We sell to hospital histology labs, and they keep asking for an automatic floor-standing tissue processor that runs overnight unattended. Tissue arrives in standard 40 x 28 x 6 mm cassettes and has to go through formalin, alcohols, xylene and molten paraffin at up to 65 C, kept moving and with half a bar of vacuum available. I want at least 250 cassettes a run, 14 reagents of 5 litres, and three waxes of 5 litres. At least five reagents must come straight out of the supplier's can (160 x 140 x 280 mm high, 42 mm neck, 28 mm in from one end). Wax should be ready six hours after a cold start.

It has to roll through an 800 mm doorway, stand no deeper than 700 mm and no taller than 1,550 mm, and weigh under 150 kg empty. Baskets go in from above, so keep the loading edge below 1,200 mm, with somewhere to put a dripping basket. No lid, door or catch should need more than 50 N. It mustn't tip on a 10 degree slope. Fumes must be filtered, 10 litres of spilt reagent must stay inside, and nothing may stir or pump with the lid up. It plugs into any ordinary socket, 100 to 240 V, 15 A at most, and keeps working through a 20 minute power cut. Labs also want remote alarm contacts and a network lead.

We'd build about 400 a year and need the factory cost under 7,500 euros. We have our own sheet-metal and machine shop, paint line and electrical assembly, plus the usual outside firms for mouldings, castings, rubber, glass, printed parts, springs and circuit boards.

## Design

**Bring the liquid to the tissue**

The obvious machine carries a basket from bath to bath. Fourteen reagents and three waxes mean 17 baths. At a 210 mm bore they cover 17 x 0.21² = 0.75 m², and the floor limit is 0.8 x 0.7 = 0.56 m². They would also stand open under the hood all night. So the tissue stays in one sealed chamber, and each liquid is sucked in, rocked through the cassettes and blown back to its own container.

The chamber is 210 mm across at the floor. Six half-round baskets stand on three levels, each 45 mm high for a cassette on edge. A basket takes about 50 cassettes, 300 in all; even 42 would meet the target. Covering the top level needs about 5.2 litres gross (145 mm x π x 106.5²), and the baskets displace over half a litre of that, so one 5 litre can is enough. Sensors at 69, 114 and 159 mm let a small load use less.

**Twenty lines, one motor**

Six cans, a water can, nine hidden bottles, three waxes and a waste-wax outlet make 20 lines. Twenty solenoid valves would each need wiring, those for wax heating too, and each would hold a little of the last liquid. A rotary valve in the chamber floor replaces them, but a second geared motor to turn it would still cost money. The cost target settles it: one stepper does both jobs.

The motor turns the basket shaft directly. A 5 mm dog on that shaft meets a 6 mm stop pin on the valve's hollow shaft, at 14 mm radius. Their widths take up about 46 degrees, leaving 314 degrees in which the baskets rock while seal friction holds the valve still. Driven further, the dog drags the valve to the next port. A slotted disc on the hollow shaft reports its position.

Ports stand 18 degrees apart at 86 mm radius, about 27 mm. Half a step puts the valve's 9 mm hole between two 10 mm port mouths with 4 mm of floor on each side, and the chamber is shut. A PTFE ring slides on the machined floor, pressed down by three O-rings squeezed 20%. The estimated drag is 15 N m against the motor's 25 N m, still to be tested.

**Chamber and lid**

A welded stainless chamber needs 28 bosses for hoses, sensors and brushes. Glass-filled PPS stands the solvents and the heat, and moulds those bosses in one shot; the valve seat and threads are then machined. That serves cost and mass.

The mouth slopes 12 degrees towards the user. The lid is an aluminium frame round 11 mm borosilicate glass. Half a bar of vacuum on glass carried at 125 mm radius gives 1.2 x 0.05 x (125/11)² = 8 MPa, about a third of the 25 MPa usually taken as borosilicate's bending strength. Pressure glassware is usually allowed only 7 MPa, though, and the pump can reach 0.7 bar. That makes 1.2 x 0.07 x (125/11)² = 11 MPa, so the glass is toughened, which brings its strength to about 120 MPa at the same thickness. Draining uses 0.35 bar, which lifts the lid with about 1.4 kN. The latch, 170 mm in front of the centre, takes some 660 N of it and the hinge the rest. Two 3 N m torque hinges hold the 2.9 kg lid at any angle.

**Stacking below the loading edge**

Wax tanks, cans and bottles side by side cover about 0.40 m² bare. That fills over two thirds of the 0.56 m² limit before walls, doors and hoses are added. I stack them instead. Cans stand at the bottom, up to 348 mm, with the supplier cans' necks outside the wax bath's plan so that their hoses rise past it. The bath hangs above them from a deck at 672 mm. The motor ends 5 mm above the deck, the chamber floor is at 894 mm and the front lip at 1,071 mm. Nine 5 litre bottles stand behind a bulkhead. The screen and a lift-off drip tray sit beside the chamber.

**Wax**

Three stainless tanks hold at least 5.7 litres each to the brim. Melting 13.5 kg from cold takes roughly 4.2 MJ, so a 400 W mat needs about three hours before losses. Pellets go in behind a narrow flap, under a recess in the front wall. Spent wax runs into a throwaway tray behind a wide flap. Wax hoses are heated, and so is the valve disc, through slip rings.

**Power, fumes and spills**

Heating straight from the mains would need different elements for 100 V and 240 V. The heaters and drives therefore run at 24 V from one universal 1,000 W supply. Heaters take 708 W (400 + 200 + 60 + 48), and motor, pump, valves, fans and screen 112 W.

One fan draws cupboard and bottle air through permanganate and charcoal; another draws from behind the lid through a cartridge that mixes the two. The power supply and control board stand above the closed deck in a roofed box, into which two fans blow room air. Spills from cans and bottles drain to a welded tray in the plinth: 346 x 696 x 52 mm, 12.4 litres once its inner rib is taken off. Without a lip, a spill could also run off the shelf's front edge and out under the doors. A 20 mm strip welded along the plinth's front stops it, and is low enough to lift cans over.

**Making 400 a year**

- Plinth, carcass, doors and tanks are laser-cut and folded, mostly 1.5 or 2 mm thick, with no press tool but a standard louvre punch. Wet parts are stainless, the rest powder-coated or galvanised steel.
- The top cover, drip tray and wax tray are thermoformed, which asks for draft, round edges and an even wall.
- The baskets, 2,400 a year, are injection moulded. So are the chamber, caps and screen shells, which need bosses and closer fits.
- Valve disc and shafts are turned from 316.
- Motor, pump, air valves, sensors, filters, fans, supply, battery and display are bought.

**Order of assembly**

Weld and wheel the plinth, then screw the welded carcass to it. Fit filters and shelf, and hang the wax bath from the front. Lift the cans in over the plinth's lip, lower the doors onto their pins, and fit the front panel, with the pivot block and top strip that hold the upper pivots. Build the chamber complete with motor and lid on the bench, and lower it onto the deck. Slide the bottles and then the electronics chassis in from behind. Roof, top cover, screen and rear panel close the machine.

**Check against the brief**

- Cassettes: met, about 300 for the 250 asked. Reagents: met, 15 for 14 and a can of water, with six, for five, drawn from supplier's cans. Waxes: met, three tanks of 5.7 litres or more.
- Width: met, 712 mm for an 800 mm doorway. Depth: met, 584 mm of 700, or about 600 with the network lead coiled behind. Height: met, about 1,377 mm of 1,550. Loading edge: met, 1,075 mm of 1,200, over the lid's keeper. Dripping basket: met; the drip tray's hollow, 265 x 263 mm, takes a basket of 205 x 102 mm.
- Empty mass: met at a calculated 130 kg of 150.
- Forces: met, all under 50 N. The lid needs (4.4 + 6) N m / 0.28 m = 37 N at the start; the filter door's turn button is the stiffest at 40 N.
- Slope: to be tested. With the centre of mass at mid-depth, it could stand 202 / tan 10° = 1,146 mm high before the machine tips backwards.
- Vacuum: to be tested; the pump reaches 0.7 bar. Wax in six hours: to be tested. Wax at 65 C in the chamber, baskets kept moving and a night unattended: not shown; a full load has to be run through the longest program.
- Spills: to be tested. The tray holds 12.4 litres, and the plinth's lip stands 18 mm above the shelf. The cans cover most of the shelf's holes, so 10 litres must be poured to see that they drain before they reach the lip's top. Fume filtering: to be tested. Permanganate hardly holds xylene, so the cartridge behind the lid is half charcoal; how soon its 20 mm bed is spent belongs to the test.
- Lid up: met; a reed switch, wired to the control board, cuts the power of drive, pump and valves.
- Socket: met, 920 W, about 9.5 A at 100 V with the supply's power factor. Recharging the battery at 5 A and 24 V makes it 9.5 x 940/820 = 10.9 A, of 15 allowed. That is above the 10 A breaker's rating, so the control must hold a heater back meanwhile; how is still to be worked out.
- Power cut: to be tested. The battery's 120 Wh over 160 W, with the hose heaters on, is nominally 45 minutes, less at that discharge rate.
- Alarm contacts and network lead: met, with two three-way plugs and a Cat6 lead.
- Cost: not costed; parts and hours have to be priced against the 7,500 euros before release. The single motor, moulded chamber, folded sheet and formed cover serve it.

Weak spots:

- Locking the lid under pressure is missed: nothing does it except friction in the loaded latch. A pin, pushed out by the chamber's own pressure, must block it. The pin's place, seal and return have to be worked out, and that wax can't stick it is to be tested.
- The disc heater's brushes carry 8.3 A in a vented space that only the valve seals keep free of solvent. Four weep holes show a leak, but a spark could light it: safety from ignition is missed, and needs a proper assessment. A coiled lead must replace the brushes, with the valve turning back within each lap; its path in the 3 mm under the heater has to be worked out, and its life tested.
- In a power cut the tank, wall and disc heaters are off. Wax would set in its hoses, so the battery feeds the hose heaters too, 112 + 48 = 160 W. That is 6.7 A at 24 V, more than a 6 A unit gives, so a 10 A one is fitted; the valve disc's cooling is to be tested.
- About 9 ml of liquid is expected to stay behind after draining.
- Standing still on a slope is missed: the castors have no brakes, and both need them. The spill tray and the plinth's sides begin 34 mm from a castor's swivel axis and the wheel alone sweeps 31 mm, so room for a pedal that can be reached has to be worked out. Rubber chocks for the rear wheels are to come in the box. Brakes and chocks are to be tested together on the 10 degree slope: with its back downhill, the castors carry too little of the weight to hold it alone.
- The hidden bottles come out only with the rear panel off.

The latch's pin, the coiled lead, the castors' brakes and the chocks are not in the model that follows. We'll hold its release until all four are made.

design.py (build123d, millimetres) builds the pieces and their assembly, and ends with product, the parts list, where each made piece names the folder of its shop programs. Its other words: bodies: what moves as one, the first standing still; joins: how the copies of a body hold; joints: a tree, each at 0 in the pose drawn; stops: copies that meet at the end of a range; loops: pins that close a linkage; followers: pushed along until they touch; rolls: how it runs on the floor; springs: their two ends; order: each copy with the way it comes from, and how far; show: about six seconds of the product at work; along: threaded on before the wire is fixed; pushed: stays until it is moved on; carries: the load of its use; yearly: how many are made in a year; spec: the ratings, loads, sizes and flows of such a product; harnesses: wires and cables with their ends, holds and runs, cut to length. Part 1 of 4:

FILE: design.py
"""Floor-standing tissue processor. The doors face -x; the screen is on the -y side, the chamber on the +y side."""
from math import cos, dist, radians, sin, tan

from build123d import *


CUT, KEEP = Mode.SUBTRACT, Mode.INTERSECT
AFT, FORE, LEFT, RIGHT, UP, DOWN = (1, 0, 0), (-1, 0, 0), (0, 1, 0), (0, -1, 0), (0, 0, 1), (0, 0, -1)


def polar(r, angle, centre=(0, 0)):
    return centre[0] + r * cos(radians(angle)), centre[1] + r * sin(radians(angle))


def grid(us, vs):
    return [(u, v) for u in us for v in vs]


def square(centre, pitch):
    return grid(*[(c - pitch / 2, c + pitch / 2) for c in centre])


def rect(u0, u1, v0, v1, r=0):
    return [(*p, r) if r else p for p in ((u0, v0), (u1, v0), (u1, v1), (u0, v1))]


def at(x, y, z, way=UP):
    """A place whose z points the given way."""
    return Plane((x, y, z), x_dir=LEFT if way[0] else AFT, z_dir=way).location


# Cabinet
THICK, THIN = 2, 1.5
BURR = 0.1  # left on the trimmed rims of formed and blown pieces
TIGHT = 0.03  # the seats of pressed pins are reamed so much under size
CLINCH_HOLE = {3: 4.2, 4: 5.4}
FRONT, BACK, SIDE, LINER = -275, 275, 350, 333
BASE, DECK, EAVES, TOP, SHOULDER = 66, 672, 1035, 1062, 1144
DECK_TOP, BULKHEAD = DECK + THICK, 62
PLINTH_FRONT, SKIRT_FRONT, SUMP_X, SUMP_Z = -294, -250, (-225, 125), 10
BEARER_X, DECK_RIB_YS, REST_X = -93, (93, 266), 165
CASTOR_X, CASTOR_Y, CASTOR_D, CASTOR_TRAIL, CASTOR_PITCH = -259, 314, 36, 12, 35  # swivel and plate
CASTORS = grid([CASTOR_X], (-CASTOR_Y, CASTOR_Y))
CASTOR_HOLES = [p for castor in CASTORS for p in square(castor, CASTOR_PITCH)]
WHEEL_X, WHEEL_Y, WHEEL_D = 202, 318, 90
UPSTAND_HOLES = grid((-255, 40), [104])
LIP_H = 20
SHELF_HOLES = grid(range(-218, 33, 50), [s * y for s in (-1, 1) for y in (25, 75, 125, 175, 233, 278)])
REAR_HOLES = grid((-337, 337), (110, 562, 1014))
CHUTE_Y, CHUTE_TOP, CHUTE_FOOT = (139, 255), 811, (-172, 694)
CHUTE_HOLES = [(292, 683), (114, 683), (-83, 683), (320, 836)]

# Doors
DOOR_X, DOOR_DEEP, DOOR_FOOT, DOOR_TOP, DOOR_SWING = -297, 17, BASE + 3, 1010, 117
SEAM_Y = -104.5
LEFT_WAVE = [(SIDE, 852), (SIDE - 3, 852), (SEAM_Y + 4.5, 758, 110, 826), (SEAM_Y, 758)]
RIGHT_WAVE = [(SEAM_Y, 757), (SEAM_Y - 4.5, 757), (3 - SIDE, 723, -230, 731), (-SIDE, 723)]
PULL_D, RIGHT_PULL = 110, (-195, 762)
LEFT_PULL = (-20, 818)
PIVOT_X, PIVOT_Y, PIVOT_D, PIVOT_COLLAR, PIVOT_WASHER = -286, 342, 6, 2, (13, 6.4, 1)
PIVOT_PIN = [(0, -THICK), (2.95, -THICK), (2.95, 0), (6.5, 0), (6.5, PIVOT_COLLAR), (3, PIVOT_COLLAR), (3, 19), (2, 20), (0, 20)]
PIVOT_BUSH = [(3.1, 0), (6.5, 0), (6.5, 20), (3.1, 20)]
STRIP, STRIP_Z, STRIP_YS = 22, 1012.5, (-300, -100, 100, 300)
BLOCK_Z, BLOCK_YS = 854, (300, 320)
PANEL_STUDS = [(270, 985), (270, 880), (-70, 985), (-70, 880)]
PANEL_SPACER = (8, 5, FRONT - DOOR_X - THIN)
FRAME_STUDS = grid((-322, -122), (775, 993))
MAGNETS = [(FRONT - THIN, -80, 742), (FRONT, -122, 820)]
LOCK, LOCK_ARM, LOCK_TURN, ROD_D, ROD_BEND, ROD_TOE = (-155, 620), 20, 90, 4, 6, 14
TONGUE_L = 60
ROD_PINS = [polar(s * LOCK_ARM, LOCK_TURN / 2, LOCK) for s in (-1, 1)]
ROD_LENGTHS = [round(DOOR_TOP + 1 - ROD_PINS[0][1]), round(ROD_PINS[1][1] - DOOR_FOOT + 1)]

# Filters
FILTER_Y, FILTER_Z, FILTER_W, FILTER_H = -246, 800, 148, 48
BOX_Y, BOX_BACK, BOX_TOP = (FILTER_Y - 77, FILTER_Y + 77), -148, 966
FILTER_HINGE, BUTTON_Z, ISOLATOR = (FRONT - 2, 792), 960, (-197, 759)
LEAF_HOLES = grid((FILTER_Y - 70, FILTER_Y + 70), [FILTER_HINGE[1] - 8])
FASCIA_HOLES = CHUTE_HOLES + [m[1:] for m in MAGNETS] + [(FILTER_Y, BUTTON_Z)]
FUME_FAN, EXHAUST, FAN_PITCH = (FILTER_Y, 930), (-295, 782), 50
BLOWER_LUG, LUG_T, SLEEVE = 52, 4, (28, 25, 103)
FUME_HOLES = grid((FILTER_Y - BLOWER_LUG, FILTER_Y + BLOWER_LUG), [FUME_FAN[1]])

# Wax bath
BATH_X, BATH_Y, BATH_FLOOR, DIVIDER_YS = (-255, 61), (-88, 262), 372, (138, 25)
BATH_HOLES = grid((-230, -100, 30), (BATH_Y[0] - 16, BATH_Y[1] + 16))
JACKET_Z, JACKET_YS, JACKET_X, FRONT_GAP, SIDE_GAP = 522, (130, 36), 0, 10, 6
JACKET_FRONT, JACKET_SIDES = BATH_X[0] - FRONT_GAP - THIN, (BATH_Y[0] - SIDE_GAP - THIN, BATH_Y[1] + SIDE_GAP + THIN)
FLAP_HINGE, FLAP_H, QUADRANT_R, STAY_R, STAY_ANGLE = (BATH_X[0] - 2, 541), 125, 118, 104, 80
NARROW_Y, NARROW_W, NARROW_SWING = 200, 119, 50
WIDE_Y, WIDE_W, WIDE_SWING = 25.75, 222.5, 90
STAY = polar(STAY_R, STAY_ANGLE, FLAP_HINGE)
STAY_WALLS = [(BATH_Y[0] + THIN, 1), (DIVIDER_YS[0], -1), (BATH_Y[1] - THIN, -1)]
STAY_BUSH, STAY_NUT = [[(r, 0), (3, 0), (3, 3), (5.5, 3), (5.5, 7.5), (5, 8), (r, 8)] for r in (2.1, 2)]
RAIL_Z, WAX_TRAY_X, WAX_TRAY_H, WAX_TRAY_WALL = 546, -103, 104, 1
WAX_TRAY_RIM, FILL_D = rect(-148, 148, -99, 99), 40
TUBE_D, PIPE_TOP, PIPE_L = 10, 695, 317
WAX_SPOUT = [(4, -9), (5, -9), (5, 0), (9.5, 0), (9.5, 3), (5, 3), (5, PIPE_TOP - DECK_TOP), (4, PIPE_TOP - DECK_TOP)]
WAX_PIPES, SPOUT = grid([BATH_X[1] - THIN - TUBE_D / 2], (200, 82, -31)), (-215, 26)

# Bottles: the places of their necks
SHELF_TOP, CAN_H, FLUSH_H, BOTTLE_H, BOTTLE_WALL, NECK_D = BASE + THICK, 280, 145, 520, 1.5, 42
CANS = [(-195, 299, -90), (-50, 299, -90), (-195, -135, 90), (-130, -245, 180), (-50, -135, 90), (-72, -245, 0)]
FLUSH, FLUSH_HOLE = (-122, 84), (-122, 299)
BOTTLES = grid([116], range(-240, 241, 120)) + grid([218], range(-180, 181, 120))
KERB, KERB_H = [(BULKHEAD + 3, -303), (170, -303), (170, -243), (271, -243)], 50
BOTTLE_DRAINS, BOTTLE_VENTS = grid([100], range(-180, 181, 120)), grid((-300, -250, -200, -150, 300), [630])
DIP_Z, DIP_L, LONG_DIP_L, SHORT_DIP_L, DIP_SLANT = 75, 295, 525, 150, 30

# Chamber, about the middle of its floor
CHAMBER_AT, DEPTH, SLOPE, BORE_R, VESSEL_WALL = (-80, 145, 894), 200, 12, 105, 4.5
CHAMBER, RIM = Pos(CHAMBER_AT), Pos(0, 0, DEPTH) * Rot(0, -SLOPE, 0)
PORT_COUNT, PORT_R, PORT_D, PORT_THREAD, PORT_SEAT = 20, 86, 9, 10, -14  # M10 x 1
PORTS = [polar(PORT_R, k * 360 / PORT_COUNT) for k in range(PORT_COUNT)]
RING_RS = (54, 65)
BRUSHES, BRUSH_TAIL = [polar(RING_RS[0], 18), polar(RING_RS[1], -18)], 14
WALL_SEAT, PROBE, AIR_PORT = 120, (0, 32), (0, 202)
LEVELS = [(0, 69), (0, 114), (0, 159), (20, 168)]  # three tiers, and overfill 9 below the mouth's front lip
WALL_PORTS = [PROBE, *LEVELS, AIR_PORT]
FLOOR_STOCK, SEAT_D, PORT_MOUTH, WEEPS = 0.5, 207, 10, [polar(68, 90 * k) for k in range(4)]
HUB_BUSH = (44, 40.08, 16)
POSTS, POST_SEAT, PLATE, MOTOR_Z = [polar(58, 45 + 90 * k) for k in range(4)], -20, 4, -104
MOTOR_HOLES = [polar(22, 90 * k) for k in range(4)]
FORK_HOLES = grid((-11, 11), [-56])
FOOT_HOLES = grid((-64, 64), (-30, 30))
CHAMBER_HOLES = [(CHAMBER_AT[0] + x, CHAMBER_AT[1] + y) for x, y in FOOT_HOLES]
DISC_GAP, DISC_RECESS, DISC_TOP, DISC_R, DRAIN_D, DRAIN_Z, TAIL_L = 1, 6.5, 14, 104, 3, 8.3, 19
SEAL_RS, SEAL_T, SEAL_BACK, SEAL_PLAY = (73, 99), 3, 3.6, 0.6  # the play takes up the growth of hot PTFE
LUG_D, LUG_ANGLES = 8, range(30, 360, 60)
SEAL_LUGS = [polar(SEAL_RS[1] - 0.7, angle) for angle in LUG_ANGLES]
CORD, GROOVE_W, GROOVE_TOP, PORT_RING = 3, 4, 5.4, 16  # three O-rings, squeezed 20%, press the face seal on the floor
GROOVES = [(SEAL_RS[0], SEAL_RS[0] + GROOVE_W), (SEAL_RS[1] - GROOVE_W, SEAL_RS[1])]
THRUST_WASHER = (56, 40.4, 1)
SLIP_RINGS = [(2 * r + 8, 2 * r - 8, 1) for r in RING_RS]
VALVE_DISC = [(18, DISC_RECESS), (71, DISC_RECESS), (71, DISC_GAP), (DISC_R, DISC_GAP), (DISC_R, 11), (DISC_R - 0.5, 11.5), (24, DISC_TOP), (18, DISC_TOP)]
HOLLOW_END, HOLLOW_THREAD, STOP_R, DOG_Z, HUB_SCREW_Z, PIN_Z = -46, 23, 14, -51, 28, -67
INDEX_SLOT, INDEX_DEPTH = rect(16.5, 26, -3, 3, 2.55), 14  # in line with the disc's port
HOLLOW_SHAFT = [(8, HOLLOW_END), (19, HOLLOW_END), (20, HOLLOW_END + 1), (20, 1), (27, 1), (27, DISC_RECESS),
                (17.98, DISC_RECESS), (17.98, DISC_TOP), (11, DISC_TOP), (11, 7), (8, 7)]
DRIVE_SHAFT = [(0, -76), (5, -76), (5.98, -74), (5.98, 33), (5.5, 34), (0, 34)]
BASKET_Z, BASKET_H, PRONG_D, PRONG_L = 22, 45, 8, 155
PRONG, PRONG_HOLE = [(0, 0), (PRONG_D / 2, 0), (PRONG_D / 2, PRONG_L - 8), (1, PRONG_L), (0, PRONG_L)], 10
AGITATOR = [(6, 15), (59.5, 15), (60, 15.5), (60, 21.5), (59.5, BASKET_Z), (12, BASKET_Z), (12, 33), (11, 34), (6, 34)]
PRONGS = [polar(27, 45 + 90 * k) for k in range(4)]
COUPLING, SET_SCREW_Z = [(6, -95), (13.5, -95), (14, -94.5), (14, -58.5), (13.5, -58), (6, -58)], -87
KEY_W, KEYWAY_R = 4, 7.8  # DIN 6885 for a 12 mm shaft
POST_STUD, POST_TAP, TOMMY_Z = 16, 14, -20
MOTOR_POST, LEG_POST = [[(0, -h), (7, -h), (7, 0), (3, 0), (3, POST_STUD - 0.7), (2.3, POST_STUD), (0, POST_STUD)]
                        for h in (POST_SEAT - 2 * PLATE - MOTOR_Z, CHAMBER_AT[2] + MOTOR_Z - DECK_TOP - PLATE)]

LID = CHAMBER * RIM
LID_FRONT, LID_BACK, LID_SIDE, LID_Z, LID_T = -167, 137, 140, 3.5, 16
LID_HINGE, EAR_Y, HINGE_W, HINGE_SEAT = (150, 11.5), (61, 91), 108.6, 18
HINGE_SLEEVE = [(3.03, 0), (5, 0), (5, 36.5), (2.99, 36.5), (2.99, 33.5), (3.03, 33.5)]  # its last 3 mm grip the shaft
WINDOW_D, GLASS_D, GLASS_T, GLASS_Z = 190, 256, 11, 5
GLASS_PAD, GLASS_SEAT = (GLASS_D + 4, 236, 1), (GLASS_D + 4, GLASS_Z + GLASS_T + 0.85)
LID_OUTLINE = [(LID_FRONT, -LID_SIDE, 40), (LID_BACK, -LID_SIDE, 8), (LID_BACK, -EAR_Y[1], 6.5), (158, -EAR_Y[1], 2), (158, -EAR_Y[0], 2),
               (LID_BACK, -EAR_Y[0], 6.5), (LID_BACK, EAR_Y[0], 6.5), (158, EAR_Y[0], 2), (158, EAR_Y[1], 2), (LID_BACK, EAR_Y[1], 6.5),
               (LID_BACK, LID_SIDE, 8), (LID_FRONT, LID_SIDE, 40)]
LID_HOLES = [polar(137, 22.5 + 45 * k) for k in range(8)] + grid((-161, -150), (-33, 33))
RETAINER_T, LIP_R, LID_MAGNET, MAGNET = 3, 117, (-140, -47), (10, 0, 4)
LID_POCKETS, LID_POCKET_DEPTH = [[(-161, s * 38, 6.5), (-65, s * 134, 6.5), (-161, s * 134, 34)][::s] for s in (-1, 1)], 13
LATCH_TRAVEL, BOLT_TOP, BOLT_W, HANDLE_W, HANDLE_X = 5.5, 10.7, 56, 48, -155
BOLT_POCKET, SPRING_NOTCH = rect(-175, -131.5, -28.5, 28.5, 3.5), rect(-150, -136, -5, 5, 1.55)
HANDLE_SLOT = rect(HANDLE_X - 5, HANDLE_X + 5 + LATCH_TRAVEL, -28, 28, 3.5)
BOLT = [(-169.2, 3.7), (-141, 3.7), (-141, BOLT_TOP), (-172, BOLT_TOP), (-172, 9.7)]  # bolt and keeper lead in at 65 degrees
HANDLE = [(-160, BOLT_TOP), (-150, BOLT_TOP), (-150, 20), (-141, 20), (-141, 30, 3.2), (-124, 31, 2), (-124, 36, 2),
          (-148, 35, 40), (-163, 27, 3), (-163, 20), (-160, 20)]
HANDLE_HOLES = grid([HANDLE_X], (-15, 15))
KEEPER, KEEPER_HOLES = [(-183, 0), (-173, 0), (-173, BOLT_TOP), (-168, BOLT_TOP), (-168, 11.2), (-170.7, 17), (-183, 17)], grid([-178], (-18, 18))
HINGE_BLOCK, HINGE_HOLES = [(144, 0), (165, 0), (165, 24.5), (154, 24.5), (144, 19.5)], grid([156], (-26, 0, 26))
SEAL_OUTLINE, MOUTH, FOAM, FOAM_GAP = rect(-199, 181, -154, 154, 30), rect(-187, 169, -142, 142, 18), 10, 7.5
COVER_MOUTH = rect(-266, 87, CHAMBER_AT[1] - 144, CHAMBER_AT[1] + 144, 20)

# Top cover, tray and screen
COVER_X, COVER_SIDE, COVER_WALL, COVER_DRAFT, HUMP_Y = (-300, 282), 356, 4, 2, (-34, 324)
LEAN, SCREEN_Y, SCREEN_HALF, SCREEN_H, BEZEL_T, SHELL = 19, -197.5, 147.5, 276, 16, 3
SCREEN_FOOT = (98, 1112)
SCREEN = Plane((SCREEN_FOOT[0], SCREEN_Y, SCREEN_FOOT[1]), RIGHT, (-cos(radians(LEAN)), 0, sin(radians(LEAN)))).location
KNEE, BROW = [(SCREEN_FOOT[0] + (z - SCREEN_FOOT[1]) * tan(radians(LEAN)), z) for z in (TOP, SHOULDER)]
KNEE_R, KNEE_TILT, CREST, TAIL = 60, (90 - LEAN) / 2, (205, SHOULDER), (COVER_X[1], 1131)
KNEE_PLACE = Pos(KNEE[0] - KNEE_R * tan(radians(KNEE_TILT)), SCREEN_Y, TOP + KNEE_R) * Rot(0, -KNEE_TILT, 0) * Pos(0, 0, -KNEE_R)
RIB_X, RIB_W, RIB_PITCH, RIB_TOPS = 127, 19, 24.5, (1108, 1108, 1107, 1105, 1102, 1098)
RIB_XS = [RIB_X + k * RIB_PITCH for k in range(len(RIB_TOPS))]
FLUTES = {COVER_SIDE - 4.2: [rect(x, x + RIB_W, z, SHOULDER + 5, 3) for x, z in zip(RIB_XS, RIB_TOPS)],
          COVER_SIDE - 2: [rect(x + RIB_W, x + RIB_PITCH, EAVES - 5, 1100, 2) for x in RIB_XS[:-1]]}
COVER_HOLES, PANEL_TOP = grid((-245, 15), (-336, 336)), TOP - COVER_WALL - BURR / 2
WELL, WELL_Z, HOOD_MAGNETS = (185, 145), 1110, grid([150], (0, 290))
WELL_HOLES = grid([WELL[0]], (WELL[1] - BLOWER_LUG, WELL[1] + BLOWER_LUG))
FILTER_SEAL = (rect(-48, 48, -78, 78, 6), rect(-38, 38, -68, 68, 3), 3)
TRAY_X, TRAY_H, FINGER_NOTCH = (-264, 33), 19, [(-174, TOP), (-80, TOP, -127, TOP + 3.5)]
SCREEN_BOSSES, FOOT_BOSSES = grid((-128, 128), (76, 261)), grid([0], (-100, 100))
SCREEN_VENTS = [(85, 92), (118, 230)]
SCREEN_HOLES, SCREEN_LEAD = grid((130, 165), (SCREEN_Y - 70, SCREEN_Y + 70)), (152, SCREEN_Y)

# Rear bay and electronics, as (y, z)
BAY_Y, BAY_Z, CHASSIS_X, CHASSIS_TOP = (-95, 67), (787, 1015), 236, 1030
CHASSIS_IN = CHASSIS_X - THICK
INLET, SWITCH, BAY_FANS, GROMMET = (-76, 883), (-46, 883), grid((-50, 28), [821]), (15, 871)
INLET_HOLES = grid([INLET[0]], (INLET[1] - 21, INLET[1] + 21))
VIDEO, SERIAL, SERVICE, FUSES, ALARMS = (6, 993), (6, 911), (-18, 914), grid([44], (966, 952)), grid([44], (935, 916))
CHANNEL_Y, CHANNEL_Z = (-4, 23), (888, 1013)
PLATE_HOLES, CLIP = [(-37, 983), (61, 1004), (61, 933), (-22, 863)], (46, 884)
LOUVRES, LOUVRE_L, LOUVRE_W, LOUVRE_H = grid((-149, -249), (810, 846, 882)), 58, 13, 5  # the punch's square-ended hood
VENT, VENT_PITCH = (-211, 935), 8
VENT_HOLES = [p for i in range(-2, 3) for j in range(-3, 4)
              if dist(p := (VENT[0] + VENT_PITCH * i, VENT[1] + VENT_PITCH * j), VENT) < 20 or i == 0]
VENT_CORNERS = grid((VENT[0] - 17, VENT[0] + 17), (VENT[1] - 25, VENT[1] + 25))
DUCT, DUCT_HOLES, HANGER = (-241, 1002), grid((-281, -201), [987]), (63, 761)
LEAD_D, MAINS_D, CLIP_ARM, COIL, COIL_R = 5, 6, 8, (18, 712), 58
CHASSIS_FEET, EARTH, MAINS_CLIP = grid([252], (-308, -100, 100, 308)), (-125, 900), (-110, 978)
WALL_X, WALL_Y, WALL_FOOT = 110, 216, 770
WALL_GROMMETS, END_GROMMET = [(170, 890), (105, 890), (160, 995), (100, 995), (55, 950)], (160, 955)
ROOF_FRONT, ROOF_BACK = [grid([x], (-280, -60, 190)) for x in (WALL_X + 12, CHASSIS_X + 13)]
CHASSIS_BOND, DECK_BOND, REAR_BOND = (-290, 740), (205, -325), (-180, 740)
BOARD, BOARD_SIZE = Plane((220, 200, 880), RIGHT, FORE).location, (230, 140, 1.6)
BOARD_HOLES = grid((194, 130), (886, 1014)) + [(72, 1014), (60, 892), (61, 962), (-24, 1008), (-24, 946)]
JACK, SUPPLY_HEADER = (205, 70), (119, 16)
HEADERS = {"J1": "+24V +24V +24V +24V GND GND GND GND", "J2": "GND BATTERY CHARGE_24V", "J4": "DISC_24V DISC", "J29": "WALL_24V WALL",
           "J3": "WAX1 WAX1_NTC WAX2 WAX2_NTC WAX3 WAX1_24V GND WAX2_24V WAX3_NTC WAX3_24V",
           "J5": "A1 A2 B1 B2", "J6": "DRIVE_24V PUMP", "J7": "DRIVE_24V VALVE1 VALVE2 +5V PRESSURE GND",
           "J8": "NTC GND" + "".join(f" +5V LEVEL{k} GND" for k in (1, 2, 3, 4)), "J9": "+5V FORK GND",
           "J10": "SCREEN_24V GND RX TX SERIAL_RX SERIAL_TX RED GREEN BLUE HSYNC VSYNC GND TD_P TD_N RD_P RD_N",
           **{f"J{k}": "AUX_24V GND" for k in (11, 12, 13, 14)}, "J15": "TD_P TD_N RD_P - - RD_N - -",
           "SW1": "LID_SHUT GND", **{f"J{k}": "HOSE_24V GND" for k in range(23, 29)}}
SUPPLY, PUMP, VALVES, TRAP = (-238, 902), (265, 860), (265, 975), (290, 738)
UNIT_HOLES = (grid((SUPPLY[0] - 25, SUPPLY[0] + 25), (SUPPLY[1] - 75, SUPPLY[1] + 75)) + square(PUMP, 50)
              + grid((VALVES[0] - 30, VALVES[0] + 30), [VALVES[1]]) + grid([TRAP[0]], (TRAP[1] - 35, TRAP[1] + 35)))
PUMP_BARBS, VALVE_BARBS, TRAP_BARBS = grid((-20, 20), [20]), grid((-20, 20), (-20, 20)), [(12, -45), (-12, 42)]
BATTERY, BATTERY_LUGS = (17, -268), grid((-68, 68), [0])
BATTERY_HOLES, HEATER_HOLE = [(BATTERY[0] + x, BATTERY[1]) for x, _ in BATTERY_LUGS], (20, -128)
DECK_GROMMETS = [c[:2] for c in CANS] + [FLUSH_HOLE, HEATER_HOLE] + BOTTLES


# Features

def outline(points):
    """A closed sketch. (u, v, r) rounds that corner; (u, v, um, vm) is reached by an arc through (um, vm)."""
    with BuildSketch() as sketch:
        with BuildLine():
            for p, q in zip(points[-1:] + points, points):
                ThreePointArc(p[:2], q[2:], q[:2]) if len(q) == 4 else Line(p[:2], q[:2])
        make_face()
        for u, v, r in (p for p in points if len(p) == 3):
            fillet(sketch.vertices().sort_by_distance((u, v, 0))[0], r)
    return sketch.sketch


def prism(axis, a, b, sketch, mode=Mode.ADD, on=Location(), taper=0):
    """Extrudes a sketch or outline from a to b. Its (u, v) are (y, z) along X, (x, z) along Y and (x, y) along Z."""
    plane, way = {"X": (Plane.YZ, AFT), "Y": (Plane.XZ, LEFT), "Z": (Plane.XY, UP)}[axis]
    start, end = on * Pos(Vector(way) * a), on * Pos(Vector(way) * b)
    sketch = outline(sketch) if isinstance(sketch, list) else sketch
    extrude(start * plane.location * sketch, abs(b - a), dir=(end.position - start.position).normalized(), taper=taper, mode=mode)


def block(x0, x1, y0, y1, z0, z1, mode=Mode.ADD):
    prism("Z", z0, z1, rect(x0, x1, y0, y1), mode)


def rounds(axis, a, b, d, centres=((0, 0),), mode=Mode.ADD, on=Location()):
    with BuildSketch() as sketch:
        with Locations(*centres):
            Circle(d / 2)
    prism(axis, a, b, sketch.sketch, mode, on)


def holes(axis, a, b, d, centres=((0, 0),), on=Location()):
    rounds(axis, a, b, d, centres, CUT, on)


def bosses(root, tip, d, centres=((0, 0),), mode=Mode.ADD, on=Location()):
    """Moulded bosses along z, d across at the tip, with 1 degree of draft."""
    with Locations(*[on * at(u, v, root, UP if tip > root else DOWN) for u, v in centres]):
        Cone(d / 2 + abs(tip - root) * tan(radians(1)), d / 2, abs(tip - root), align=(Align.CENTER, Align.CENTER, Align.MIN), mode=mode)


def drafted(z0, z1, u0, u1, v0, v1, r, draft, mode=Mode.ADD, on=Location()):
    """A block with round corners that narrows from z0 to z1."""
    d = abs(z1 - z0) * tan(radians(draft))
    loft([on * Pos(0, 0, z) * outline(rect(u0 + i, u1 - i, v0 + i, v1 - i, r)) for z, i in ((z0, 0), (z1, d))], ruled=True, mode=mode)


def hexagon(z0, z1, flats, mode=Mode.ADD):
    prism("Z", z0, z1, [polar(flats / 2 / cos(radians(30)), 60 * k) for k in range(6)], mode)


def turned(profile, arc=360, mode=Mode.ADD):
    revolve(Plane.XZ * outline(profile), Axis.Z, arc, mode=mode)


def inset(points, t):
    """The open line that runs t to the left of the given one."""
    ways = [(Vector(q[:2]) - Vector(p[:2])).normalized() for p, q in zip(points, points[1:])]
    moved = []
    for p, a, b in zip(points, ways[:1] + ways, ways + ways[-1:]):
        step = (a + b) * (t / (1 + a.dot(b)))
        moved.append((p[0] - step.Y, p[1] + step.X, *[r - t if a.cross(b).Z > 0 else r + t for r in p[2:]]))
    return moved


def fold(axis, a, b, t, points):
    """Sheet folded along the points, its metal on their left, with inside radius t."""
    bends = [(*q, 2 * t if (Vector(q) - Vector(p)).cross(Vector(r) - Vector(q)).Z > 0 else t) for p, q, r in zip(points, points[1:], points[2:])]
    face = [points[0], *bends, points[-1]]
    prism(axis, a, b, face + inset(face, t)[::-1])


def make_ring(outer, inner, height):
    with BuildPart() as part:
        rounds("Z", 0, height, outer)
        if inner:
            holes("Z", 0, height, inner)
    return part.part


def make_turned(profile):
    with BuildPart() as part:
        turned(profile)
    return part.part


# Plinth

def make_plinth():
    with BuildPart() as part:
        fold("X", PLINTH_FRONT + 4, 271, THICK, [(SIDE, SUMP_Z), (SIDE, BASE), (-SIDE, BASE), (-SIDE, SUMP_Z)])
        fold("Y", 4 - SIDE, SIDE - 4, THICK, [(0, BASE), (PLINTH_FRONT, BASE), (PLINTH_FRONT, 47)])
        block(PLINTH_FRONT, SKIRT_FRONT, -SIDE, SIDE, 0, 47, CUT)
        prism("Y", -SIDE, SIDE, [(SUMP_X[1], SUMP_Z), (271, SUMP_Z), (271, 58), (254, 33), (144, 27)], CUT)
        for y in range(-250, 251, 100):  # drain windows; the bars between them carry the shelf
            prism("Z", BASE - THICK, BASE, rect(SUMP_X[0] + 5, 44, y - 36, y + 36, 10), CUT)
        for y in (-WHEEL_Y, WHEEL_Y):
            block(WHEEL_X - 46, WHEEL_X + 46, y - 14, y + 14, 60, BASE, CUT)
        holes("Y", -SIDE, SIDE, 12, [(WHEEL_X, WHEEL_D / 2)])
        holes("Z", 60, BASE, 4, CASTOR_HOLES)
        holes("Z", 60, BASE, 30, BOTTLE_DRAINS)
        holes("Z", 60, BASE, PIVOT_D, grid([PIVOT_X], (-PIVOT_Y, PIVOT_Y)))
        holes("Z", 60, BASE, 5.5, [(PIVOT_X, ROD_PINS[1][0])])
    return part.part


def make_sump():
    with BuildPart() as part:
        (x0, x1), y, top = SUMP_X, SIDE - THICK, BASE - THICK
        fold("Y", -y, y, THICK, [(x0, top), (x0, SUMP_Z), (x1, SUMP_Z), (x1, top)])
        prism("X", x0, x1, [(-y, SUMP_Z), (y, SUMP_Z), (y, top, THICK), (-y, top, THICK)], KEEP)
    return part.part


def make_bearer():
    """Props the plinth's bars under the middle of the shelf; spills run through its notches."""
    with BuildPart() as part:
        y, floor, top = SIDE - THICK, SUMP_Z + THICK, BASE - THICK
        prism("X", -1, 1, [(-y, floor), (y, floor), (y, top, THICK), (-y, top, THICK)])
        for middle in (-280, 280):
            block(-1, 1, middle - 15, middle + 15, floor, floor + 6, CUT)
    return part.part


def make_upstand():
    with BuildPart() as part:
        block(FRONT + 4, BULKHEAD - 4, -1, 1, BASE, BASE + 50)
        holes("Y", -1, 1, 4.5, UPSTAND_HOLES)
    return part.part


def make_spill_lip():
    """Keeps what is spilt on the shelf from running out under the doors; the cans are lifted over it."""
    with BuildPart() as part:
        block(FRONT + 4, FRONT + 4 + THICK, THICK - LINER, LINER - THICK, BASE, BASE + LIP_H)
    return part.part


def make_kerb():
    """Racks the bottles, and leads what they spill to the drains."""
    with BuildPart() as part:
        fold("Z", BASE, BASE + KERB_H, THICK, KERB + [(x, -y) for x, y in KERB[::-1]])
    return part.part


def make_wheel_cheek():
    with BuildPart() as part:
        rise = BASE - THICK - WHEEL_D / 2
        prism("Y", -2, 2, [(-16, -14, 8), (16, -14, 8), (40, rise), (-40, rise)])
        holes("Y", -2, 2, 10 - TIGHT)
    return part.part


def make_shelf():
    with BuildPart() as part:
        prism("Z", BASE, SHELF_TOP, rect(FRONT + 7, BULKHEAD - 1, -327, 327, 5))
        holes("Z", BASE, SHELF_TOP, 20, SHELF_HOLES)
    return part.part


# Carcass

def make_liner():
    with BuildPart() as part:
        x, y = BULKHEAD + THICK, LINER + THICK
        fold("Z", BASE, DECK, THICK, [(FRONT + THICK, -y), (x, -y), (x, y), (FRONT + THICK, y)])
        holes("Y", -y, y, CLINCH_HOLE[4], UPSTAND_HOLES)
        holes("X", BULKHEAD, x, 40, BOTTLE_VENTS)  # the fume fan draws the bottles' vapour through these to the filters
    return part.part


def make_side_panel(hand):
    with BuildPart() as part:
        fold("Z", BASE, PANEL_TOP - 6, THICK, [(FRONT, -LINER), (FRONT, -SIDE), (BACK, -SIDE), (BACK, -327)])
        fold("X", FRONT + 10, 30, THICK, [(-326, PANEL_TOP), (-SIDE, PANEL_TOP), (-SIDE, DECK)])
        holes("X", BACK - THICK, BACK, CLINCH_HOLE[4], REAR_HOLES)
        holes("Z", PANEL_TOP - THICK, PANEL_TOP, CLINCH_HOLE[4], COVER_HOLES)
        if hand == LEFT:
            mirror(about=Plane.XZ, mode=Mode.REPLACE)
    return part.part


def make_deck():
    """The cabinet's ceiling, folded up at the front as the fascia."""
    with BuildPart() as part:
        face, floor = ("X", FRONT, FRONT + THICK), ("Z", DECK, DECK_TOP)
        fold("Y", -LINER, LINER, THICK, [(FRONT, EAVES), (FRONT, DECK), (0, DECK)])
        prism(*floor, rect(FRONT + 12, BACK - THICK, THICK - SIDE, SIDE - THICK, THICK))
        prism(*floor, rect(0, BACK, -326, 326))
        block(FRONT, CHUTE_FOOT[0], *CHUTE_Y, DECK, CHUTE_TOP, CUT)
        prism(*face, rect(BOX_Y[0] + THICK, BOX_Y[1] - THICK, FILTER_Z, 935), CUT)
        holes(*face, CLINCH_HOLE[3], LEAF_HOLES)
        prism(*face, rect(-277, -181, 738, 779, 2), CUT)
        holes(*face, CLINCH_HOLE[4], FASCIA_HOLES)
        holes(*face, 4.5, PANEL_STUDS + grid(STRIP_YS, [STRIP_Z + STRIP / 2]) + grid(BLOCK_YS, [BLOCK_Z + 10]))
        holes(*floor, 20, DECK_GROMMETS)
        holes(*floor, 30, grid((-220, -180), (FILTER_Y - 45, FILTER_Y, FILTER_Y + 45)))
        holes(*floor, 14, WAX_PIPES)
        holes(*floor, TUBE_D + 0.2, [SPOUT])
        holes(*floor, CLINCH_HOLE[4], BATH_HOLES + CHASSIS_FEET + BATTERY_HOLES + CHAMBER_HOLES)
        holes(*floor, 4, [DECK_BOND])
        holes(*floor, 13, POSTS, Pos(CHAMBER_AT[:2]))
    return part.part


def make_deck_rib():
    with BuildPart() as part:
        x = FRONT + THICK
        prism("Y", -2, 2, [(x, DECK_TOP, THICK), (BULKHEAD + THICK, DECK_TOP), (BULKHEAD + THICK, DECK_TOP + 8, 3), (0, DECK_TOP + 25), (x, DECK_TOP + 25)])
    return part.part


def make_cover_rest():
    with BuildPart() as part:
        y, top = SIDE - THICK, SHOULDER - COVER_WALL - BURR / 2
        prism("X", -2, 2, [(y - 10, 980), (y, 980), (y, 1050), (y - 8, top, 2), (y - 30, top, 2), (y - 30, 1050)])
    return part.part


def make_chute():
    with BuildPart() as part:
        fold("Y", *CHUTE_Y, THIN, [(FRONT + THICK, CHUTE_TOP), CHUTE_FOOT, (CHUTE_FOOT[0], DECK_TOP)])
    return part.part


def make_chute_cheek():
    with BuildPart() as part:
        x0, x1 = FRONT + THICK, CHUTE_FOOT[0] + 5
        prism("Y", 0, THIN, [(x0, DECK_TOP + 2), (x0 + 2, DECK_TOP), (x1, DECK_TOP), (x1, CHUTE_FOOT[1] + 2), (x0, CHUTE_TOP + 8)])
    return part.part


def make_chute_cover():
    with BuildPart() as part:
        face = ("X", FRONT - THIN, FRONT)
        prism(*face, [(-135, 676, 5), (328, 676, 5), (328, 845, 5), (-97, 845, 5), (-97, 754, 2), (-135, 754, 5)])
        prism(*face, rect(*CHUTE_Y, DECK, CHUTE_TOP), CUT)
        holes(*face, 4.5, CHUTE_HOLES + [MAGNETS[0][1:]])
    return part.part


def make_filter_box():
    with BuildPart() as part:
        face, (y0, y1) = ("X", BOX_BACK - THICK, BOX_BACK), BOX_Y
        fold("Z", DECK_TOP, BOX_TOP, THICK, [(FRONT + THICK, y0), (BOX_BACK, y0), (BOX_BACK, y1), (FRONT + THICK, y1)])
        prism("Y", y0, y1, [(FRONT, DECK), (FRONT + 6, DECK), (FRONT, DECK + 6)], CUT)
        holes(*face, 57, [FUME_FAN])
        holes(*face, CLINCH_HOLE[4], FUME_HOLES)
        holes(*face, PORT_THREAD + 0.5, [EXHAUST])
        holes(*face, 20, [ISOLATOR])
    return part.part


def make_filter_shelf(pierced):
    with BuildPart() as part:
        x0, x1, y0, y1 = FRONT + THICK, BOX_BACK - THICK, BOX_Y[0] + THICK, BOX_Y[1] - THICK
        prism("Z", -THIN, 0, [(x0, y0), (x1, y0, THICK), (x1, y1, THICK), (x0, y1)])
        if pierced:
            prism("Z", -THIN, 0, rect(x0 + 14, x1 - 14, y0 + 14, y1 - 14, 5), CUT)
    return part.part


def make_switch_pocket():
    with BuildPart() as part:
        x0, x1, y0, y1, z0, z1 = FRONT + THICK, FRONT + 22, -279, -179, 736, 781
        fold("Z", z0 + 3, z1 - 3, THIN, [(x0, y0), (x1, y0), (x1, y1), (x0, y1)])
        fold("Y", y0 + 3, y1 - 3, THIN, [(x0, z0), (x1, z0), (x1, z1), (x0, z1)])
        holes("X", x0, x1, 20.2, [ISOLATOR])
    return part.part


def make_filter_door():
    with BuildPart() as part:
        prism("X", -0.3, 1.2, rect(-81, 81, 3, 156, 3))
    return part.part


def make_rear_panel():
    with BuildPart() as hood:
        y, z = LOUVRE_L / 2, LOUVRE_W / 2
        prism("Y", -y, y, [(0, -z), (LOUVRE_H, -z), (0, z)])
        prism("Z", -z, z, [(0, -y), (LOUVRE_H, LOUVRE_H - y), (LOUVRE_H, y - LOUVRE_H), (0, y)], KEEP)
    with BuildPart() as part:
        face = ("X", BACK, BACK + THIN)
        prism(*face, rect(2 - SIDE, SIDE - 2, BASE + 2, EAVES - 4))
        prism(*face, rect(*BAY_Y, *BAY_Z), CUT)
        holes(*face, 4.5, REAR_HOLES + VENT_HOLES)
        holes(*face, 3.4, VENT_CORNERS)
        holes(*face, CLINCH_HOLE[3], DUCT_HOLES + [HANGER])
        holes(*face, 4, [REAR_BOND])
        holes(*face, 30, [DUCT])
        for x, mode in ((BACK + THIN, Mode.ADD), (BACK, CUT)):
            with Locations(*[(x, *p) for p in LOUVRES]):
                add(hood.part, mode=mode)
    return part.part


def make_bay_wall():
    """Two of these frame the bay, about its middle."""
    with BuildPart() as part:
        y, z = (BAY_Y[1] - BAY_Y[0]) / 2, (BAY_Z[1] - BAY_Z[0]) / 2
        fold("X", CHASSIS_X + 2, BACK, THIN, [(y + THIN, -z), (y + THIN, z + THIN), (-y - THIN, z + THIN)])
        holes("Y", y, y + THIN, 10, grid([BACK - 18], (-58, 78)))
    return part.part


def make_bay_filler():
    with BuildPart() as part:
        y0, y1, z1 = BAY_Y[0], BAY_Y[0] + 66, BAY_Z[1]
        prism("X", CHASSIS_X + 2, CHASSIS_X + 2 + THIN,
              [(y0, z1 - 74), (y1, z1 - 74, 3), (y1, 977, 3), (y1 - 14, 977), (y1 - 14, 989), (y1, 989, 3), (y1, z1), (y0, z1)])
    return part.part


def make_duct_blank():
    with BuildPart() as part:
        face = ("X", BACK + THIN, BACK + 2 * THIN)
        prism(*face, [(DUCT[0] - 54, 978, 8), (DUCT[0] + 54, 978, 8), (DUCT[0] + 24, 1027, 8), (DUCT[0] - 24, 1027, 8)])
        holes(*face, 3.4, DUCT_HOLES)
    return part.part


# Doors

def door_skin(y0, y1, z0, z1, wave, upper, deep=DOOR_DEEP):
    """A skin with side flanges and one end flange; its other end follows the wave."""
    x0, x1, far = DOOR_X, DOOR_X + deep, z0 - 9 if upper else z1 + 9
    fold("Z", z0, z1, THIN, [(x1, y1), (x0, y1), (x0, y0), (x1, y0)])
    fold("Y", max(y0 + 3, -LINER), min(y1 - 3, LINER), THIN, [(x1, z1 + 3), (x0, z1 + 3), (x0, z0)] if upper else [(x0, z1), (x0, z0 - 3), (x1, z0 - 3)])
    prism("X", x0, x1, wave + [(wave[-1][0], far), (wave[0][0], far)], CUT, Pos(0, 0, 0 if upper else -3))


def make_left_door():
    with BuildPart() as part:
        door_skin(SEAM_Y + 1.5, SIDE, DOOR_FOOT + 3, 860, LEFT_WAVE, False)
        holes("X", DOOR_X, FRONT, PULL_D, [LEFT_PULL])
        flange, x, z = ("Y", SEAM_Y + 1.5, SEAM_Y + 1.5 + THIN), DOOR_X + DOOR_DEEP, LOCK[1]  # a hook for the lock's tongue
        prism(*flange, [(x, z - 30), (x + 15, z - 30, 4), (x + 15, z + 12, 3), (x + 7, z + 12), (x + 4, z + 6), (x + 4, z - 11), (x, z - 11)])
    return part.part


def make_front_panel():
    with BuildPart() as part:
        door_skin(SEAM_Y + 1.5, SIDE, 750, DOOR_TOP - 3, LEFT_WAVE, True, FRONT - DOOR_X)
        holes("X", DOOR_X, FRONT, 4, PANEL_STUDS)
    return part.part


def make_right_door():
    with BuildPart() as part:
        door_skin(-SIDE, SEAM_Y - 1.5, DOOR_FOOT + 3, 760, RIGHT_WAVE, False)
        holes("X", DOOR_X, FRONT, PULL_D, [RIGHT_PULL])
        holes("X", DOOR_X, FRONT, 19.2, [LOCK])
        holes("Z", DOOR_FOOT, DOOR_FOOT + THIN, ROD_D + 0.6, [(PIVOT_X, ROD_PINS[1][0])])
    return part.part


def make_door_panel():
    with BuildPart() as part:
        door_skin(-SIDE, SEAM_Y - 1.5, 715, DOOR_TOP - 3, RIGHT_WAVE, True)
        holes("X", DOOR_X, FRONT, 3, FRAME_STUDS)
        holes("Z", DOOR_TOP - THIN, DOOR_TOP, ROD_D + 0.6, [(PIVOT_X, ROD_PINS[0][0])])
    return part.part


def make_door_frame():
    with BuildPart() as part:
        x0, x1 = DOOR_X + THIN, DOOR_X + DOOR_DEEP
        face = ("X", x0, x0 + THIN)
        fold("Z", 660, 1003, THIN, [(x1, -112), (x0, -112), (x0, -332), (x1, -332)])
        for z0, z1 in ((640, 738), (765, 983)):
            prism(*face, rect(-310, -134, z0, z1, 15), CUT)
        holes(*face, 3.4, FRAME_STUDS)
    return part.part


def make_blue_strip():
    with BuildPart() as part:
        block(DOOR_X, FRONT, -SIDE, SIDE, 0, STRIP)
        holes("X", FRONT - 10, FRONT, 4, grid(STRIP_YS, [STRIP / 2]))
        holes("Z", 0, STRIP, PIVOT_D - TIGHT, grid([PIVOT_X], (-PIVOT_Y, ROD_PINS[0][0])))
    return part.part


def make_pivot_block():
    with BuildPart() as part:
        block(FRONT - 20, FRONT, 290, SIDE - 2, 0, 20)
        holes("X", FRONT - 10, FRONT, 4, grid(BLOCK_YS, [10]))
        holes("Z", 0, 20, PIVOT_D - TIGHT, [(PIVOT_X, PIVOT_Y)])
    return part.part


def make_lock_crank():
    with BuildPart() as part:
        prism("Z", 0, THICK, rect(-LOCK_ARM - 7, LOCK_ARM + 7, -9, 9, 8))
        prism("Z", 0, THICK, rect(-8, TONGUE_L, -8, 8, 7.5), on=Rot(0, 0, LOCK_TURN / 2))
        block(-4.05, 4.05, -4.05, 4.05, 0, THICK, CUT)
        holes("Z", 0, THICK, ROD_D + 0.3, grid((-LOCK_ARM, LOCK_ARM), [0]))
    return part.part


def make_lock_rod(length):
    with BuildPart() as part:
        with BuildLine():
            FilletPolyline((0, 0, length), (0, 0, 0), (ROD_BEND + ROD_TOE, 0, 0), radius=ROD_BEND)
        with BuildSketch(Plane.XY.offset(length)):
            Circle(ROD_D / 2)
        sweep()
    return part.part


# Wax bath

def make_wax_trough():
    with BuildPart() as part:
        y0, y1 = BATH_Y[0] + THIN, BATH_Y[1] - THIN
        fold("X", *BATH_X, THIN, [(y1 + 26, DECK), (y1, DECK), (y1, BATH_FLOOR + THIN), (y0, BATH_FLOOR + THIN), (y0, DECK), (y0 - 26, DECK)])
        holes("Y", *BATH_Y, 4.2, [STAY])
        holes("Z", DECK - THIN, DECK, 5, BATH_HOLES)
    return part.part


def make_bath_end(front):
    with BuildPart() as part:
        y0, y1, top = BATH_Y[0] + THIN, BATH_Y[1] - THIN, FLAP_HINGE[1] - 2 if front else DECK - 4
        prism("X", 0, THIN, [(y0, BATH_FLOOR + THIN, THIN), (y1, BATH_FLOOR + THIN, THIN), (y1, top), (y0, top)])
    return part.part


def make_divider(tall):
    with BuildPart() as part:
        block(BATH_X[0] + THIN, BATH_X[1] - THIN, 0, THIN, BATH_FLOOR + THIN, DECK - 4 if tall else FLAP_HINGE[1] - 2)
        if tall:
            holes("Y", 0, THIN, 4.2, [STAY])
    return part.part


def make_tray_rail():
    with BuildPart() as part:
        prism("Z", -THIN / 2, THIN / 2, [(-132, 0), (45, 0), (45, 38, 3), (-248, 38, 3), (-248, 5, 2), (-132, 5)])
    return part.part


def make_tray_guide():
    with BuildPart() as part:
        fold("X", -125, 125, THIN, [(11, -24), (11, 0), (0, 0)])
    return part.part


def make_jacket():
    with BuildPart() as part:
        x, y0, y1, z0, z1 = JACKET_FRONT, *JACKET_SIDES, BATH_FLOOR - 8, FLAP_HINGE[1] - 5
        fold("X", x + 3, BATH_X[1], THIN, [(y0, z1), (y0, z0), (y1, z0), (y1, z1)])
        fold("Y", y0 + 3, y1 - 3, THIN, [(x, z1), (x, z0), (0, z0)])
        holes("X", x, x + THIN, 3.6, grid(JACKET_YS, [JACKET_Z]))
        holes("Y", y0, y1, 3.6, [(JACKET_X, JACKET_Z)])
    return part.part


def make_flap(width, swing):
    """About its hinge pin: a plate with a pull lip and two slotted quadrants."""
    with BuildPart() as part:
        y, end = width / 2, STAY_ANGLE - swing - 6
        fold("Z", -40, QUADRANT_R, THIN, [(FLAP_H, y), (2, y), (2, -y), (FLAP_H, -y)])
        prism("Y", -y, y, [(2, 3), (10, 3), polar(76, end + 20), (*polar(90, end), 3), polar(QUADRANT_R, end),
                           (*polar(QUADRANT_R, 86), *polar(QUADRANT_R, 60)), (2, polar(QUADRANT_R, 86)[1])], KEEP)
        prism("X", 2, 2 + THIN, rect(3 - y, y - 3, 50, FLAP_H - 3, 2))
        fold("Y", 20 - y, y - 20, THIN, [(2 + THIN, 50), (2 + THIN, FLAP_H), (-13, FLAP_H)])
        with BuildSketch() as slot:
            with BuildLine(mode=Mode.PRIVATE):
                path = CenterArc((0, 0), STAY_R, STAY_ANGLE - 0.15, 0.3 - swing)
            SlotArc(path, 6.6)
        prism("Y", -y, y, slot.sketch, CUT)
    return part.part


def wax_tray_body(w):
    """The tray upside down, as it is formed, less w all over."""
    with BuildPart() as part:
        drafted(-10, WAX_TRAY_H - w, w - 142, 142 - w, w - 94, 94 - w, 18 - w, 3)
        fillet(part.edges().group_by(Axis.Z)[-1], 10 - w)
        block(-170, 170, -120, 120, -10, WAX_TRAY_WALL - w)
        fillet(part.faces().filter_by(Plane.XY).sort_by(Axis.Z)[1].inner_wires()[0].edges(), 2 + w)
    return part.part


def make_wax_tray():
    with BuildPart() as part:
        add(wax_tray_body(0))
        add(wax_tray_body(WAX_TRAY_WALL), mode=CUT)
        prism("Z", 0, WAX_TRAY_H, WAX_TRAY_RIM, KEEP)
    return part.part


def make_wax_tray_lid():
    with BuildPart() as part:
        prism("Z", 0, WAX_TRAY_WALL, WAX_TRAY_RIM)
        holes("Z", 0, WAX_TRAY_WALL, FILL_D, [(SPOUT[0] - WAX_TRAY_X, 0)])
    return part.part

# Bottles

def bottle_body(w):
    with BuildPart() as part:
        block(w - 50, 50 - w, w - 58, 58 - w, w, BOTTLE_H - 30 - w)
        fillet(part.edges(), 15 - w)
        rounds("Z", 100, BOTTLE_H + 40, NECK_D - 2 * w)
        fillet(part.faces().filter_by(Plane.XY).sort_by(Axis.Z)[1].inner_wires()[0].edges(), 5 + w)
    return part.part


def make_bottle():
    with BuildPart() as part:
        add(bottle_body(0))
        add(bottle_body(BOTTLE_WALL), mode=CUT)
        split(bisect_by=Plane.XY.offset(BOTTLE_H), keep=Keep.BOTTOM)
    return part.part


def make_cap():
    """A loose cup over the bottle's neck, with a vent; its collar grips the dip tube, and is pushed along it to suit the can."""
    with BuildPart() as part:
        turned([(4.96, -0.8), (6.8, -0.8), (7, 0), (22.5, 0), (23.5, -18), (25.5, -18), (24.4, 2, 2), (4.96, 2)])
        holes("Z", 0, 2, 2, [(12, 0)])
    return part.part


def make_dip_tube(length):
    """Its foot is cut aslant, so that the can's floor cannot shut it."""
    with BuildPart() as part:
        add(Pos(0, 0, -TUBE_D) * make_ring(TUBE_D, TUBE_D - 2, length + TUBE_D))
        split(bisect_by=Plane(Rot(0, -DIP_SLANT, 0)))
    return part.part


# Chamber

def vessel_room(w=0):
    r = BORE_R + w
    return make_turned([(0, -w), (r, -w, 1.5 + w), (r + 280 * tan(radians(1)), 280), (0, 280)])


def make_vessel(machined=True):
    with BuildPart() as gussets:
        for y in (-36, 36):
            prism("X", -195, 180, [(y - 1, 80), (y + 1, 80), (y + 2.5, 240), (y - 2.5, 240)])
        prism("Y", -40, 40, [(-190, 157), (-100, 85), (100, 150), (175, 235)], KEEP)
    with BuildPart() as rib:
        prism("X", 24, 108, [(-1.1, POST_SEAT), (1.1, POST_SEAT), (1.4, -2), (-1.4, -2)])
        prism("Y", -2, 2, [(92, POST_SEAT), (108, POST_SEAT), (108, -2)], CUT)
    with BuildPart() as part:
        add(vessel_room(VESSEL_WALL))
        split(bisect_by=Plane(RIM), keep=Keep.BOTTOM)
        prism("Z", -VESSEL_WALL, 0, rect(-220, 220, -180, 180), on=RIM)
        drafted(260, -30, -195, 180, -158, 158, 20, 1, KEEP)
        add(gussets.part)
        with PolarLocations(0, PORT_COUNT, 180 / PORT_COUNT):
            add(rib.part)
        bosses(-2, PORT_SEAT, 16, PORTS)
        bosses(-2, POST_SEAT, 18, BRUSHES)
        bosses(-2, POST_SEAT, 13, POSTS)
        bosses(-2, POST_SEAT, 53)
        bosses(BORE_R - 3, WALL_SEAT, 16, WALL_PORTS, on=Plane.YZ.location)
        add(Pos(0, 0, FLOOR_STOCK) * vessel_room(), mode=CUT)
        bosses(POST_SEAT, FLOOR_STOCK, HUB_BUSH[0] - 1.5, mode=CUT)
        holes("Z", POST_SEAT, FLOOR_STOCK if machined else -3, PORT_D, PORTS)
        holes("Z", POST_SEAT, FLOOR_STOCK, PORT_D, BRUSHES)
        holes("Z", POST_SEAT, FLOOR_STOCK, 5, WEEPS)  # they air the heater's room, and show a worn seal
        holes("X", 0, WALL_SEAT, PORT_D, WALL_PORTS)
        holes("Z", POST_SEAT, POST_SEAT + POST_TAP + 3, 5, POSTS)
        if machined:
            holes("Z", 0, FLOOR_STOCK + 1, SEAT_D)
            holes("Z", POST_SEAT, 0, HUB_BUSH[0])
            with Locations(*PORTS):
                CounterSinkHole(PORT_D / 2, PORT_MOUTH / 2, VESSEL_WALL, 90)
            holes("Z", PORT_SEAT, PORT_SEAT + 10, PORT_THREAD, PORTS)
            holes("Z", POST_SEAT, POST_SEAT + 10, PORT_THREAD, BRUSHES)
            holes("X", WALL_SEAT - 10, WALL_SEAT, PORT_THREAD, WALL_PORTS)
            holes("Z", POST_SEAT, POST_SEAT + POST_TAP, 6, POSTS)
            holes("Z", -VESSEL_WALL, 0, 4.5, KEEPER_HOLES + HINGE_HOLES, RIM)
    return part.part


def make_valve_disc():
    """Its crown sheds liquid to the rim, which drains into the port."""
    with BuildPart() as part:
        turned(VALVE_DISC)
        turned(rect(*SEAL_RS, 0, SEAL_BACK), mode=CUT)
        for groove in GROOVES:
            turned(rect(*groove, 0, GROOVE_TOP), mode=CUT)
        holes("Z", 0, SEAL_BACK, LUG_D, SEAL_LUGS)
        holes("Z", 0, DISC_TOP, PORT_D, PORTS[:1])
        holes("Z", 0, GROOVE_TOP, PORT_RING, PORTS[:1])
        holes("X", PORT_R, DISC_R, DRAIN_D, [(0, DRAIN_Z)])
    return part.part


def make_face_seal():
    """Turns with the disc and covers every port but one; the land between two ports is wider than its hole."""
    with BuildPart() as part:
        add(make_ring(2 * (SEAL_RS[1] - SEAL_PLAY), 2 * (SEAL_RS[0] + 0.2), SEAL_T))
        rounds("Z", 0, SEAL_T, LUG_D - SEAL_PLAY, [polar(SEAL_RS[1] - 1, angle) for angle in LUG_ANGLES])
        holes("Z", 0, SEAL_T, PORT_D, PORTS[:1])
    return part.part


def make_hollow_shaft():
    with BuildPart() as part:
        turned(HOLLOW_SHAFT)
        prism("Z", HOLLOW_END, HOLLOW_END + INDEX_DEPTH, INDEX_SLOT, CUT)
        holes("Z", HOLLOW_END, HOLLOW_END + 11, 6 - TIGHT, [(-STOP_R, 0)])
    return part.part


def make_drive_shaft():
    with BuildPart() as part:
        turned(DRIVE_SHAFT)
        holes("Y", -6, 6, 4 - TIGHT, [(0, PIN_Z)])
        holes("X", -6, 6, 5 - TIGHT, [(0, DOG_Z)])
    return part.part


def make_agitator():
    with BuildPart() as part:
        turned(AGITATOR)
        holes("X", 0, 12, 5, [(0, HUB_SCREW_Z)])
        holes("Z", 0, BASKET_Z, PRONG_D, PRONGS)
    return part.part


def make_coupling():
    with BuildPart() as part:
        turned(COUPLING)
        block(0, KEYWAY_R, -KEY_W / 2, KEY_W / 2, COUPLING[0][1], COUPLING[-1][1], CUT)
        holes("Y", -14, 14, 4 - TIGHT, [(0, PIN_Z)])
        holes("X", 0, 14, 6, [(0, SET_SCREW_Z)])
    return part.part


def make_post(profile):
    with BuildPart() as part:
        turned(profile)
        holes("Z", profile[0][1], profile[0][1] + POST_TAP, 6)
        holes("X", -7, 7, 4, [(0, TOMMY_Z)])
    return part.part
